**Kick-off: 96-well V-bottom cell culture plate with lid**

Cell biology and screening labs need a clear, single-use plate in which suspended cells settle or spin down to one point in each well, so nearly all the liquid can be drawn off. They fill it by hand or robot, cover it, incubate it, spin it and throw it away.

Targets:
- 2,000,000 sets a year, each under 80 g.
- ANSI/SLAS plate: footprint 127.76 × 85.48 mm ±0.25, corners R3.18; flange 6.10 mm high ±0.38, shoulder at least 1.27 mm; well rims 14.35 mm above the bench ±0.25; upper body 122.5–124.5 × 80.5–82.3 mm.
- Wells 8 × 12 at 9 mm pitch, A1 centred 14.38 mm from the left and 11.24 mm from the back. Well bottoms at least 1 mm above the bench.
- Each well holds 0.3 mL full; working fill is 0.2 mL. A sealing film must also fit.
- The lid goes on one way only, lifts off with under 0.5 N and lets incubator gas in. Condensate from one well must not reach the next.
- Filled, lidded sets stack ten high without sliding.
- Robot grippers squeeze the flange's long sides with up to 20 N, through pads 20 mm wide.
- Spin, filled and covered: 2500 × g in swing-out carriers with a mat that supports the well bottoms; 800 × g in carriers that hold only the flange.
- Use from 4 to 50 °C; outside wiped with 70% ethanol. Our contract steriliser irradiates bagged sets at 25–40 kGy. Wells must accept a cell culture surface treatment.

We are a plastics labware firm with moulding, thermoforming, extrusion, blow moulding, machining, welding, printing and clean-room packing. Outside suppliers cover toolmaking, films, rubber goods, surface treatment and sterilising.

---

The standard fixes the outside and the well centres. I can still choose the wells' shape, what joins them to the frame, and how the lid sits. The loads are small in the hand and large in a centrifuge. I expect about 69 g for the set and 19 g for 96 fills of 0.2 mL, so 0.86 N in all. I size the spin at 3000 × g, a fifth over the brief: 3000 × 0.86 = 2580 N, or 27 N a well.

**Material and process**

The material must be clear, survive irradiation and take a cell culture treatment. Polypropylene is cloudy and radiation embrittles it. Polycarbonate is clear and tougher, but at 1.20 g/cm³ against 1.05 the same shapes would weigh 79 g, which leaves no room under 80. Medical polystyrene does the job, and 50 °C is well below its softening point. I take its breaking stress as 42 MPa.

Thermoforming would be quick, but each 9 mm square of sheet would have to cover about 290 mm² of deck and well, 3.6 times its own area. An average wall of 1.1 mm would need sheet nearly 4 mm thick, and the deep wells would still thin unevenly. Both pieces are therefore injection moulded, each in its own polished tool with a straight pull. At an estimated 14 s a cycle, two million plates take 7,800 hours in one cavity, so I plan on at least two.

**Fitting 0.3 mL into a 9 mm pitch**

The bore is 6.6 mm at the mouth with 1° of draft, and closes in a 110° cone with an R0.5 tip. It is 12.1 mm deep and holds about 0.35 mL. A sharper 60° cone would steer the cells more strongly, but at the same depth it cuts the volume to about 0.29 mL. The cone's wall is 1.1 mm, and its rounded outside ends 1.1 mm above the bench.

With walls of 1.1 to 1.2 mm, the tubes are 8.8 mm across under the deck and 8.65 mm where the cones begin. That leaves 0.2 to 0.35 mm between neighbours, and no mould steel would stand in such a slot. Narrower wells would make room: a 5.8 mm mouth leaves 1 mm, but holds only 0.27 mL. Filling all the space between the tubes is simpler for the toolmaker. However, the 77 spaces hold about 18 mm² × 8.8 mm each, which adds some 13 g and takes the set to 82 g, with thick lumps that cool slowly.

So I let neighbouring tubes run together in R0.5 blends and keep a four-cornered hollow between each four wells. The hollows are about 4 mm across between opposite tubes, enough for a solid core. The price is 2.5 to 2.8 mm of plastic between two bores.

The deck is 1.2 mm thick and lies 0.6 mm below the well rims, so a spill stays out of the wells. Row letters at its left and column numbers at its back are 2.7 mm high and raised by 0.25 mm, which keeps them clear of a film. The rims stand in one plane at 14.35 mm, each with a land 0.8 mm wide for a film. The valve gate sits in the middle of the deck between four wells. Its dimple floor is 0.9 mm below the rims, where a gate mark cannot lift the film. A swell underneath keeps the full 1.2 mm there.

**The frame round the wells**

A gripper may press at the very foot of the flange, 4.8 mm below the underside of the shoulder. I allow 26 N. Over a 20 mm pad the bending moment is 125 N·mm. A 0.9 mm wall would see 46 MPa and break; 1.3 mm sees 22 MPa. I use 1.3 mm for the flange and the upper wall.

Ten straight ribs, three on each long side and two at each end, run from the wall in between two wells. They help the deck carry the joined wells when only the flange is supported. Each has a lug inside the flange that ends 1 mm above the bench, for stacking. Ribs and tubes have 0.5° of draft and the outer walls 1°, so everything leaves the tool without slides.

**A lid that breathes**

A lid resting all round on the rim, or on the shoulder, would shut out the gas. Mine rests on forty pads, 0.8 mm wide and 1.4 mm high, set 9 mm apart: thirteen along each long side and seven at each end. Its skirt reaches 6.5 mm down and stops 1.75 mm above the shoulder. Air enters there, rises through a gap of about 0.43 mm a side, crosses the rim between the pads and spreads over the sunken deck.

The pads reach about 2 mm in from the skirt. The rim's flat is 1 mm wide, and with the lid pushed fully to one side the shortest overlap is still 0.8 mm. In a stack of ten, the lowest lid passes on 9 × 0.86 + 0.17 = 7.9 N. On about 27 mm² of contact that is 0.3 MPa. Four pads would carry the stack too, at 2.9 MPa; it is the lid's own weight in the spin that calls for forty.

A flat underside would let drops creep from well to well. I put a ring 0.9 mm high over each well. The rings are one pitch across, so neighbours share a wall. Their crests stop 0.5 mm above the well rims, and stay at least 0.3 mm outside the mouths, even with the lid pushed into a corner.

One corner of the plate's upper wall, at A1, is cut by 5.5 mm, and the lid matches it. The cut takes 3.9 mm off the diagonal and the lid's play is only about 0.6 mm, so a lid turned half round sits on a square corner and cannot go down.

A ridge 1 mm high runs round the lid's top and enters the flange of the plate above, with 0.3 mm a side along the long sides and 0.44 mm at the ends. The ten lugs stand on it. They have to carry the stack: after the lead-in and the edge radius, the foot of a centred flange overlaps the lid's flat top by only about 0.1 mm on the long sides, and not at all at the ends.

**From mould to bag**

There are no bought parts in the set. Both pieces are moulded, cooled flat and inspected. The open plate gets its surface treatment by plasma, then the chamfers are matched and the lid is lowered on. The set is bagged and irradiated. In use the lid lifts straight off and is laid aside while the wells are filled.

**Check against the brief**

- Volume: met on paper with two cavities; the cycle time is to be tested.
- Mass: met, 69 g.
- Footprint, corners, flange height, rim height and well positions: met at nominal size. The shoulder is 1.5 mm at its narrowest, edge radii included, and the upper body tapers from 124 × 82 to 123.7 × 81.7 mm. Moulded tolerances are to be tested.
- Well bottoms above the bench: 1.1 mm at nominal size. That is only 0.1 mm over the limit, and a moulded plate may warp by more, so it is to be tested. If it falls short, the cones must sit higher.
- Well volume: met, about 0.35 mL.
- Cells at one point, liquid drawn off: the cone and its tip are there; the pellet and the liquid left behind are to be tested.
- Film: met for the land and the gate; the seal is to be tested.
- Lid one way only: met. Lifting force: met, 0.17 N of weight against 0.5 N.
- Gas exchange and condensate: the paths and rings are there; performance is to be tested.
- Stack of ten: met for load, 0.3 MPa at the pads and 7.7 N / 5 mm² = 1.5 MPa under the lugs, against 42 MPa. Only about 0.2 mm of the ridge's upright side meets the flange's wall above its lead-in, so sliding is to be tested; a stack that slides needs a taller ridge.
- Grip: 17 MPa at the flange's root at 20 N. The upper wall takes the same force on a longer lever, 12.55 mm up to the deck, where 20 mm of wall alone would see 45 MPa and break. It shares the force with the shoulder and the ribs. Their share must be worked out before release, and the wall thickened or ribs added if it is too small. The whole frame is then to be tested.
- Spin at 2500 × g on the mat: to be tested, with the lid on and without. At 3000 × g the tube walls see about 27 N / 27 mm² = 1 MPa, but bending in the cones depends on the mat. The lid alone weighs 0.17 N × 2500 = 425 N in the spin. On 2.7 mm² four pads would see 157 MPa and might crush. The forty see 425 N / 27 mm² = 16 MPa on average, against a breaking stress of 42 MPa, though those halfway along the long sides will carry more. The panel will still sag on to the wells and close the vent gap. I advise a film instead of the lid where that matters; the buyer has yet to agree. Whether the panel springs back after the spin is to be tested, and so is the edge of the deck, which carries the lid's load outside the wells and whose bending I have yet to calculate.
- Spin at 800 × g on the flange alone: to be tested. I estimate a limit near 1000 × g, but no sum shows it yet: the bending of the deck between wells and wall has to be calculated first. A label on each bag should carry the warning; it isn't in the model yet.
- Temperature, ethanol wipe, irradiation and surface treatment: the material suits them; to be tested on moulded sets.

Two weak spots remain. Where a rib meets two joined tubes the plastic is about 3 mm thick and may sink. The roots of the well rims and some rib ends are sharp. Both stay open: the sharp places need radii before the tool is cut, and the ribs must be thinner at the tubes if trial mouldings sink.

design.py (build123d, millimetres) builds the pieces and their assembly, and ends with product, the parts list, where each made piece names the folder of its shop programs. Its other words: bodies: what moves as one, the first standing still; joints: a tree, each at 0 in the pose drawn; after: joints that move first; loose: taken away before the rest moves; stops: copies that meet at the end of a range; order: each copy with the way it comes from, and how far; show: about six seconds of the product at work; carries: the load of its use; yearly: how many are made in a year; spec: the ratings, loads, sizes and flows of such a product; turn: leaves its place by turning.

FILE: design.py
"""96-well V-bottom cell culture plate with lid: two mouldings in clear polystyrene."""
from math import acos, asin, cos, degrees, radians, sin, sqrt, tan

from build123d import *


WALL, LID_WALL = 1.3, 1.1  # the plate's wall is sized for a 26 N grip on the flange
DRAFT = 1
EDGE_R = 0.3
INNER_R, ROOT_R = 0.6, 0.4  # inside corners, and roots under the deck
LEAD_IN = 0.5  # chamfer in the mouths of the flange and the lid

# Each piece is gated in its middle, between four wells, in a dimple with a swell under it
DIMPLE_D = 2.8
DIMPLE_FLOOR_D, DIMPLE_H = 1.8, 0.3

# Flange: SBS plate (ANSI/SLAS 1, 2 and 3, medium flange)
BASE_L, BASE_W, BASE_R = 127.76, 85.48, 3.18
FLANGE_H = 6.1
PLATE_H = 14.35

# Upper wall: SBS top, with the key chamfer at A1
BODY_L, BODY_W, BODY_R = 124, 82, 1
KEY = 5.5
DECK_SINK = 0.6  # the deck lies below the outer rim and the well rims
DECK_T = 1.2
DECK_TOP = PLATE_H - DECK_SINK
DECK_UNDER = DECK_TOP - DECK_T
UNDER_DECK = Plane.XY.offset(DECK_UNDER).reverse()
SHOULDER_UNDER = FLANGE_H - WALL

# Wells: wells 96 (ANSI/SLAS 4); the centred array puts A1 14.38 from the left and 11.24 from the back
COLUMNS, ROWS, PITCH = 12, 8, 9
WELL_X, WELL_Y = (COLUMNS - 1) * PITCH / 2, (ROWS - 1) * PITCH / 2
MOUTH_D = 6.6
RIM_D, RIM_DRAFT = 8.4, 10
TUBE_D, TUBE_DRAFT = 8.8, 0.5  # outside, under the deck
BLEND_R = 0.5  # no steel would stand in the 0.2 to 0.4 between two tubes, so they run together in this radius
BORE_DRAFT = 1
CONE_ANGLE, CONE_WALL = 110, 1.1  # the included angle, and the wall square to the cone
APEX_Z = 0.75  # of the cone's outside; its rounded tip clears the bench by 1.1
TIP_R, KNEE_R = 0.5, 0.6  # inside the cone's tip and at its upper edge
TIP_RISE = 1 / sin(radians(CONE_ANGLE / 2)) - 1  # of a rounded tip over its apex, for each mm of radius
WELL_DEPTH = PLATE_H - APEX_Z - CONE_WALL - (CONE_WALL + TIP_R) * TIP_RISE

# Ribs: straight blades from the wall in between two wells, each with a lug down the flange
RIB_T, RIB_DRAFT = 1.3, 0.5
SIDE_RIBS_X = (-4 * PITCH, 0, 4 * PITCH)
END_RIBS_Y = (-3 * PITCH, 3 * PITCH)
RIB_Z = 6.3  # the blade's lower edge
END_LUG_L = 5.5  # in from the flange's outside
SIDE_LUG_L = 4

# Row letters and column numbers: straight strokes between points (x, y) on a grid two steps wide and four high
MARK_STEP, MARK_W, MARK_H = 0.6, 0.3, 0.25
MARK_PITCH = 2  # between two figures
MARK_OUT = 6  # from the centres of the outer wells
MARKS = {
    "A": "00 03 14 23 20,02 22", "B": "00 04 14 23 12 21 10 00,02 12", "C": "24 14 03 01 10 20",
    "D": "00 04 14 23 21 10 00", "E": "24 04 00 20,02 12", "F": "24 04 00,02 12",
    "G": "24 14 03 01 10 20 22 12", "H": "00 04,20 24,02 22",
    "0": "10 01 03 14 23 21 10", "1": "03 14 10", "2": "03 14 23 00 20", "3": "04 24 12 21 10 00",
    "4": "04 02 22,24 20", "5": "24 04 02 12 21 10 00", "6": "24 14 03 01 10 21 12 02", "7": "04 24 10",
    "8": "00 04 24 20 00,02 22", "9": "00 10 21 23 14 03 12 22",
}

# Lid: SBS lid, 127 x 85 x 10 outside
LID_GAP = 0.4  # a side, round the upper wall
LID_H, LID_R = 9, 1.5
SKIRT_DOWN = 6.5  # below the plate's top when the lid is on
RING_W, RING_DRAFT = 0.7, 6  # the rings are one pitch across, so that neighbours share a wall
RIDGE_W, RIDGE_H = 0.8, 1
PAD_W = 0.8
PAD_L = WALL + 2 * LID_GAP  # in from the skirt, across the lid's play and the plate's rim
VENT_GAP = 0.5  # between rings and well rims
STACK_GAP = 0.3  # a side, between the ridge and the flange of the plate above
LID_L, LID_W = BODY_L + 2 * (LID_GAP + LID_WALL), BODY_W + 2 * (LID_GAP + LID_WALL)
CEILING = LID_H - LID_WALL
PAD_H = CEILING - SKIRT_DOWN
RING_H = PAD_H - VENT_GAP
SEAT_Z = PLATE_H - SKIRT_DOWN

LID_X, LID_Y, LID_TURN = 67.5, 60, 27.5
LID_TILT = degrees(asin(PLATE_H / (LID_W - LID_WALL + LEAD_IN)))
LID_PLACE = Pos(LID_X, LID_Y, LID_W / 2 * sin(radians(LID_TILT))) * Rot(Z=-LID_TURN) * Rot(X=-LID_TILT)


def keyed_outline(offset, radius):
    """The upper wall's outline, moved outward by offset: a rounded rectangle without its A1 corner."""
    with BuildSketch(mode=Mode.PRIVATE) as outline:
        Rectangle(BODY_L + 2 * offset, BODY_W + 2 * offset)
        chamfer(outline.vertices().group_by(Axis.X)[0].sort_by(Axis.Y)[-1], KEY + offset * (2 - sqrt(2)))
        fillet(outline.vertices(), radius)
    return outline.sketch


def cone_knee(top_r, top_z, lean, apex_z):
    """Radius and height at which a tapered tube meets its cone."""
    taper, spread = tan(radians(lean)), tan(radians(CONE_ANGLE / 2))
    radius = (top_r - (top_z - apex_z) * taper) / (1 - taper / spread)
    return radius, apex_z + radius / spread


def well_cone(radius, knee_z):
    """The outside of a well's V bottom."""
    with BuildPart(mode=Mode.PRIVATE) as cone:
        with BuildSketch(Plane.XZ) as section:
            Polygon((0, APEX_Z), (radius, knee_z), (-radius, knee_z), align=None)
            fillet(section.vertices().sort_by(Axis.Y)[0], TIP_R + CONE_WALL)
            split(bisect_by=Plane.YZ)
        revolve(axis=Axis.Z)
    return cone.part


def well_bore():
    """The inside of a well: a tapered bore closed by a round-tipped cone."""
    apex_z = APEX_Z + CONE_WALL * (1 + TIP_RISE)
    radius, knee_z = cone_knee(MOUTH_D / 2, PLATE_H, BORE_DRAFT, apex_z)
    with BuildPart(mode=Mode.PRIVATE) as bore:
        with BuildSketch(Plane.XZ) as section:
            Polygon((0, apex_z), (radius, knee_z), (MOUTH_D / 2, PLATE_H), (-MOUTH_D / 2, PLATE_H), (-radius, knee_z), align=None)
            fillet(section.vertices().group_by(Axis.Y)[1], KNEE_R)
            fillet(section.vertices().sort_by(Axis.Y)[0], TIP_R)
            split(bisect_by=Plane.YZ)
        revolve(axis=Axis.Z)
    return bore.part


def well_gap(radius, knee_z):
    """The four-cornered hollow between four tubes, from the cones up to the deck."""
    with BuildPart(mode=Mode.PRIVATE) as gap:
        for z, tube_r in ((knee_z, radius), (DECK_UNDER, TUBE_D / 2)):
            with BuildSketch(Plane.XY.offset(z)):
                Rectangle(PITCH, PITCH)
                with GridLocations(PITCH, PITCH, 2, 2):
                    Circle(tube_r + BLEND_R, mode=Mode.SUBTRACT)
                offset(amount=BLEND_R)
        loft(ruled=True)
        chamfer(gap.edges().group_by(Axis.Z)[-1], ROOT_R)
    return gap.part


def rib(well_x, wall_x, flange_x, lug_l):
    """A blade along +x from the wells' centre line to the upper wall, and its lug under the shoulder."""
    wall_mid, flange_mid, shoulder_mid = wall_x - WALL / 2, flange_x - WALL / 2, FLANGE_H - WALL / 2
    lug_x = flange_x - lug_l
    lug_foot_x = lug_x + (RIB_Z - RIDGE_H) * tan(radians(DRAFT))
    with BuildPart(mode=Mode.PRIVATE) as blade:
        with BuildSketch(Plane.XZ) as side:
            Polygon((well_x, DECK_UNDER), (well_x, RIB_Z), (lug_x, RIB_Z), (lug_foot_x, RIDGE_H), (flange_mid, RIDGE_H),
                    (flange_mid, shoulder_mid), (wall_mid, shoulder_mid), (wall_mid, DECK_UNDER), align=None)
            fillet(side.vertices().sort_by_distance((lug_x, RIB_Z))[0], EDGE_R)
        extrude(amount=RIB_T / 2, both=True)
        draft(blade.faces().filter_by(Axis.Y), UNDER_DECK, RIB_DRAFT)
    return blade.part


def mark(text):
    """A row letter or column number, centred and drawn in straight strokes."""
    with BuildSketch(mode=Mode.PRIVATE) as strokes:
        for place, sign in enumerate(text):
            middle = (place - (len(text) - 1) / 2) * MARK_PITCH
            for line in MARKS[sign].split(","):
                points = [Vector(middle + (int(x) - 1) * MARK_STEP, (int(y) - 2) * MARK_STEP) for x, y in line.split()]
                for ends in zip(points, points[1:]):
                    start, end = sorted(ends, key=lambda point: point.X)
                    run = end - start
                    with Locations((start + end) / 2):
                        Rectangle(run.length + MARK_W, MARK_W, rotation=degrees(asin(run.Y / run.length)))
    return strokes.sketch


def make_plate():
    wall_lean = (PLATE_H - FLANGE_H) * tan(radians(DRAFT))
    knee_r, knee_z = cone_knee(TUBE_D / 2, DECK_UNDER, TUBE_DRAFT, APEX_Z)
    side_rib = rib(WELL_Y, BODY_W / 2, BASE_W / 2, SIDE_LUG_L)
    end_rib = rib(WELL_X, BODY_L / 2, BASE_L / 2, END_LUG_L)
    marks = [Pos(-WELL_X - MARK_OUT, WELL_Y - row * PITCH) * mark(letter) for row, letter in enumerate("ABCDEFGH")]
    marks += [Pos(column * PITCH - WELL_X, WELL_Y + MARK_OUT) * mark(str(column + 1)) for column in range(COLUMNS)]

    with BuildPart() as plate:
        # Flange and upper wall
        with BuildSketch():
            RectangleRounded(BASE_L, BASE_W, BASE_R)
        extrude(amount=FLANGE_H, taper=DRAFT)
        fillet(plate.edges().group_by(Axis.Z)[-1], EDGE_R)
        with BuildSketch(Plane.XY.offset(FLANGE_H)):
            add(keyed_outline(0, BODY_R))
        extrude(amount=PLATE_H - FLANGE_H, taper=DRAFT)
        levels = plate.edges(Select.LAST).group_by(Axis.Z)
        fillet(levels[0] + levels[-1], EDGE_R)

        # Hollow underside, with its lead-in
        with BuildSketch():
            RectangleRounded(BASE_L - 2 * WALL, BASE_W - 2 * WALL, BASE_R - WALL)
        extrude(amount=SHOULDER_UNDER, taper=DRAFT, mode=Mode.SUBTRACT)
        fillet(plate.edges(Select.LAST).group_by(Axis.Z)[-1], INNER_R)
        with BuildSketch(Plane.XY.offset(SHOULDER_UNDER)):
            add(keyed_outline(-WALL, INNER_R))
        extrude(amount=DECK_UNDER - SHOULDER_UNDER, taper=DRAFT, mode=Mode.SUBTRACT)
        fillet(plate.edges(Select.LAST).group_by(Axis.Z)[0], EDGE_R)
        chamfer(plate.faces().sort_by(Axis.Z)[0].inner_wires()[0].edges(), LEAD_IN)

        # Sunken deck
        with BuildSketch(Plane.XY.offset(PLATE_H)):
            add(keyed_outline(-WALL - wall_lean, INNER_R))
        extrude(amount=-DECK_SINK, taper=DRAFT, mode=Mode.SUBTRACT)
        fillet(plate.edges(Select.LAST).group_by(Axis.Z)[0], EDGE_R)

        # Well rims
        with BuildSketch(Plane.XY.offset(DECK_TOP)):
            with GridLocations(PITCH, PITCH, COLUMNS, ROWS):
                Circle(RIM_D / 2)
        extrude(amount=DECK_SINK, taper=RIM_DRAFT)

        # The tubes hang from the deck as one block
        with BuildSketch(UNDER_DECK):
            with GridLocations(PITCH, PITCH, COLUMNS, ROWS):
                Circle(TUBE_D / 2 + BLEND_R)
            Rectangle(2 * WELL_X, 2 * WELL_Y)
            offset(amount=-BLEND_R)
        extrude(amount=DECK_UNDER - knee_z, taper=TUBE_DRAFT)

        # Ribs, three on each side and two at each end; in a stack their lugs stand on the ridge of the lid below
        add([Rot(Z=turn) * Pos(Y=x) * side_rib for x in SIDE_RIBS_X for turn in (90, -90)]
            + [Rot(Z=turn) * Pos(Y=y) * end_rib for y in END_RIBS_Y for turn in (0, 180)])

        # Radii in the roots of ribs, tubes and wall
        fillet(plate.edges(Select.NEW).filter_by(Plane.XY, reverse=True), BLEND_R)
        fillet(plate.faces().filter_by(lambda face: face.is_coplanar(UNDER_DECK)).edges(), ROOT_R)

        # Hollows between the tubes
        with GridLocations(PITCH, PITCH, COLUMNS - 1, ROWS - 1):
            add(well_gap(knee_r, knee_z), mode=Mode.SUBTRACT)

        # Gate dimple: its floor lies 0.9 under the rims on which a film seals
        with Locations((0, 0, DECK_UNDER - DIMPLE_H / 2)):
            Cone(DIMPLE_FLOOR_D / 2, DIMPLE_D / 2, DIMPLE_H)
        with Locations((0, 0, DECK_TOP - DIMPLE_H / 2)):
            Cone(DIMPLE_FLOOR_D / 2, DIMPLE_D / 2, DIMPLE_H, mode=Mode.SUBTRACT)

        # V bottoms and bores
        with GridLocations(PITCH, PITCH, COLUMNS, ROWS):
            add(well_cone(knee_r, knee_z))
            add(well_bore(), mode=Mode.SUBTRACT)

        # Row letters and column numbers, raised on the deck but below the rims on which a film seals
        with BuildSketch(Plane.XY.offset(DECK_TOP)):
            add(marks)
        extrude(amount=MARK_H)
    return plate.part


def make_lid():
    pad_x, pad_y = BODY_L / 2 + LID_GAP - PAD_L / 2, BODY_W / 2 + LID_GAP - PAD_L / 2
    ridge_offset = (BASE_W - BODY_W) / 2 - WALL - STACK_GAP
    with BuildPart() as ring:
        with BuildSketch(Plane.XZ):
            with Locations((PITCH / 2, CEILING - RING_H / 2)):
                Trapezoid(RING_W, RING_H, 90 - RING_DRAFT, rotation=180)
        revolve(axis=Axis.Z)

    with BuildPart() as lid:
        # Panel and skirt, with its lead-in
        with BuildSketch():
            add(keyed_outline(LID_GAP + LID_WALL, LID_R))
        extrude(amount=LID_H, taper=DRAFT)
        fillet(lid.edges().group_by(Axis.Z)[-1], EDGE_R)
        with BuildSketch():
            add(keyed_outline(LID_GAP, INNER_R))
        extrude(amount=CEILING, taper=DRAFT, mode=Mode.SUBTRACT)
        fillet(lid.edges(Select.LAST).group_by(Axis.Z)[-1], EDGE_R)
        chamfer(lid.faces().sort_by(Axis.Z)[0].inner_wires()[0].edges(), LEAD_IN)

        # Gate dimple
        with Locations((0, 0, CEILING - DIMPLE_H / 2)):
            Cone(DIMPLE_FLOOR_D / 2, DIMPLE_D / 2, DIMPLE_H)
        with Locations((0, 0, LID_H - DIMPLE_H / 2)):
            Cone(DIMPLE_FLOOR_D / 2, DIMPLE_D / 2, DIMPLE_H, mode=Mode.SUBTRACT)

        # Stacking ridge: it enters the flange of the plate above
        with BuildSketch(Plane.XY.offset(LID_H)):
            add(keyed_outline(ridge_offset, LID_R))
        extrude(amount=RIDGE_H, taper=DRAFT)
        fillet(lid.edges().group_by(Axis.Z)[-1], EDGE_R)
        with BuildSketch(Plane.XY.offset(LID_H + RIDGE_H)):
            add(keyed_outline(ridge_offset - RIDGE_W, LID_R - RIDGE_W))
        extrude(amount=-RIDGE_H, taper=DRAFT, mode=Mode.SUBTRACT)
        fillet(lid.edges(Select.LAST).group_by(Axis.Z)[0], EDGE_R)

        # Pads all round rest on the plate's rim, enough to bear the lid in a spin, and air passes between them
        with BuildSketch(Plane.XY.offset(CEILING)):
            with GridLocations(PITCH, 2 * pad_y, COLUMNS + 1, 2):
                Rectangle(PAD_W, PAD_L)
            with GridLocations(2 * pad_x, PITCH, 2, ROWS - 1):
                Rectangle(PAD_L, PAD_W)
        extrude(amount=-PAD_H, taper=DRAFT)

        # Condensation rings, one over each well
        with GridLocations(PITCH, PITCH, COLUMNS, ROWS):
            add(ring.part)
    return lid.part


def lid_swing():
    """The one turn that brings the leaning lid level over the plate: pivot, axis, angle, and the drop left to its seat."""
    tilt, turn = radians(LID_TILT / 2), radians(LID_TURN / 2)
    axis = Vector(sin(tilt) * cos(turn), -sin(tilt) * sin(turn), cos(tilt) * sin(turn)).normalized()
    half_angle = acos(cos(tilt) * cos(turn))
    start = LID_PLACE.position
    end = Vector(0, 0, axis.dot(start) / axis.Z)
    pivot = (start + end) / 2 + axis.cross(end - start) / (2 * tan(half_angle))
    return pivot, axis, degrees(2 * half_angle), end.Z - SEAT_Z


if __name__ == "__main__":
    assembly = Compound(children=[
        Location() * make_plate(),  # Plate-1
        LID_PLACE * make_lid(),  # Lid-1
    ])

PIVOT, SWING_AXIS, SWING, DROP = lid_swing()
LIFT = 10
LID_FRONT = (LID_PLACE * Pos(0, -LID_W / 2, LID_H / 2)).position
LID_END = (LID_PLACE * Pos(LID_L / 2, 0, LID_H / 2)).position
PLATE_GRIP = [-2 * PITCH, -BASE_W / 2, FLANGE_H - WALL]
A1_MOUTH = [-WELL_X, WELL_Y, PLATE_H]
LID_WEIGHT, SET_WEIGHT, FILL_WEIGHT = 0.17, 0.67, 0.19  # newtons: the lid, plate and lid, 96 fills of 0.2 mL
RCF = 3000
ON_LID = {"grip": "Lid-1", "hold": "Plate-1", "source": "worked"}  # the skirt has play, so only weight resists

product = {
    "name": "96-well V-bottom cell culture plate with lid",
    "yearly": 2000000,
    # The wells are plasma treated and the bagged set is irradiated; the shop has neither step
    "pieces": {
        "Plate": {"folder": "plate", "material": "PS medical", "finish": "clear"},
        "Lid": {"folder": "lid", "material": "PS medical", "finish": "clear"},
    },
    "bodies": {"plate": ["Plate-1"], "lid": ["Lid-1"]},
    # The lid has no pivot and lifts right off: a hand carries it over the plate (lid.turn) and lowers it (lid.slide)
    "joints": [{"name": "lid", "type": "turn-slide", "on": "plate", "moves": "lid", "loose": True,
                "at": PIVOT, "axis": [0, 0, 1], "about": SWING_AXIS,
                "range": {"slide": [-DROP, LIFT], "turn": [0, SWING]}, "after": {"lid.turn": SWING}}],
    "stops": [{"joint": "lid.slide", "at": -DROP, "between": ["Lid-1", "Plate-1"]}],
    "order": [{"put": ["Plate-1"]}, {"put": ["Lid-1"], "from": [0, 0, 1], "travel": 20}],
    "show": [
        {"move": {"lid.slide": LIFT}, "seconds": 0.5},
        {"move": {"lid.turn": SWING}, "seconds": 1.2},
        {"move": {"lid.slide": -DROP}, "seconds": 1.3},
        {"move": {"lid.slide": -DROP}, "seconds": 0.6},
        {"move": {"lid.slide": LIFT}, "seconds": 1},
        {"move": {"lid.turn": 0}, "seconds": 1.2},
        {"move": {"lid.slide": 0}, "seconds": 0.5},
    ],
    "carries": [{"on": ["Plate-1"], "newtons": round(RCF * (SET_WEIGHT + FILL_WEIGHT))}],
    "spec": {
        "grams": 69,
        "mates": [["Plate-1", "SBS plate"], ["Plate-1", "SBS top"], ["Plate-1", "wells 96"], ["Plate-1", "pitch 9"], ["Lid-1", "SBS lid"]],
        "wetted": ["Plate-1", "Lid-1"],
        "meets": ["water", "ethanol"],  # culture media inside, a 70% ethanol wipe outside
        "range_c": [-20, 60],
        "rcf": RCF,
        "acts": [
            {"act": "lift", "mate": "bench", "grip": "Plate-1", "at": PLATE_GRIP,
             "curve": [[0, 0], [0.1, SET_WEIGHT], [30, SET_WEIGHT]], "source": "worked"},
            {"act": "plate in nest", "mate": "SBS nest", "grip": "Plate-1", "at": PLATE_GRIP, "by": ["the nest's spring locator"],
             "curve": [[0, -SET_WEIGHT], [2, 3], [4, 1.5], [FLANGE_H, 1.5]], "source": "usual values"},
            {"act": "plate lid off", "joint": "lid.slide", "from": -DROP, "to": 0, "at": LID_FRONT, **ON_LID,
             "curve": [[-DROP, 0], [0.1 - DROP, LID_WEIGHT], [0, LID_WEIGHT]]},
            {"act": "lay the cover aside", "joint": "lid.turn", "from": SWING, "to": 0, "at": LID_FRONT, **ON_LID,
             "curve": [[SWING, -0.02], [0, -0.05]]},
            {"act": "reach to the bottom of a well", "mate": "pipette tip", "hold": "Plate-1", "at": A1_MOUTH,
             "by": ["the tip touching the cone"], "curve": [[0, 0], [WELL_DEPTH - 0.2, 0], [WELL_DEPTH, 1]], "source": "usual values"},
            {"act": "bring the cover back", "joint": "lid.turn", "from": 0, "to": SWING, "at": LID_END, **ON_LID,
             "curve": [[0, 0.06], [SWING, 0.03]]},
            {"act": "plate lid on", "joint": "lid.slide", "from": 0, "to": -DROP, "at": LID_END, **ON_LID,
             "curve": [[0, -LID_WEIGHT], [0.1 - DROP, -LID_WEIGHT], [-DROP, 0]]},
            {"act": "stack", "mate": "lidded plate", "grip": "Plate-1", "at": PLATE_GRIP,
             "curve": [[0, -SET_WEIGHT], [10 - RIDGE_H, -SET_WEIGHT], [10, 0]], "source": "worked"},
        ],
    },
}
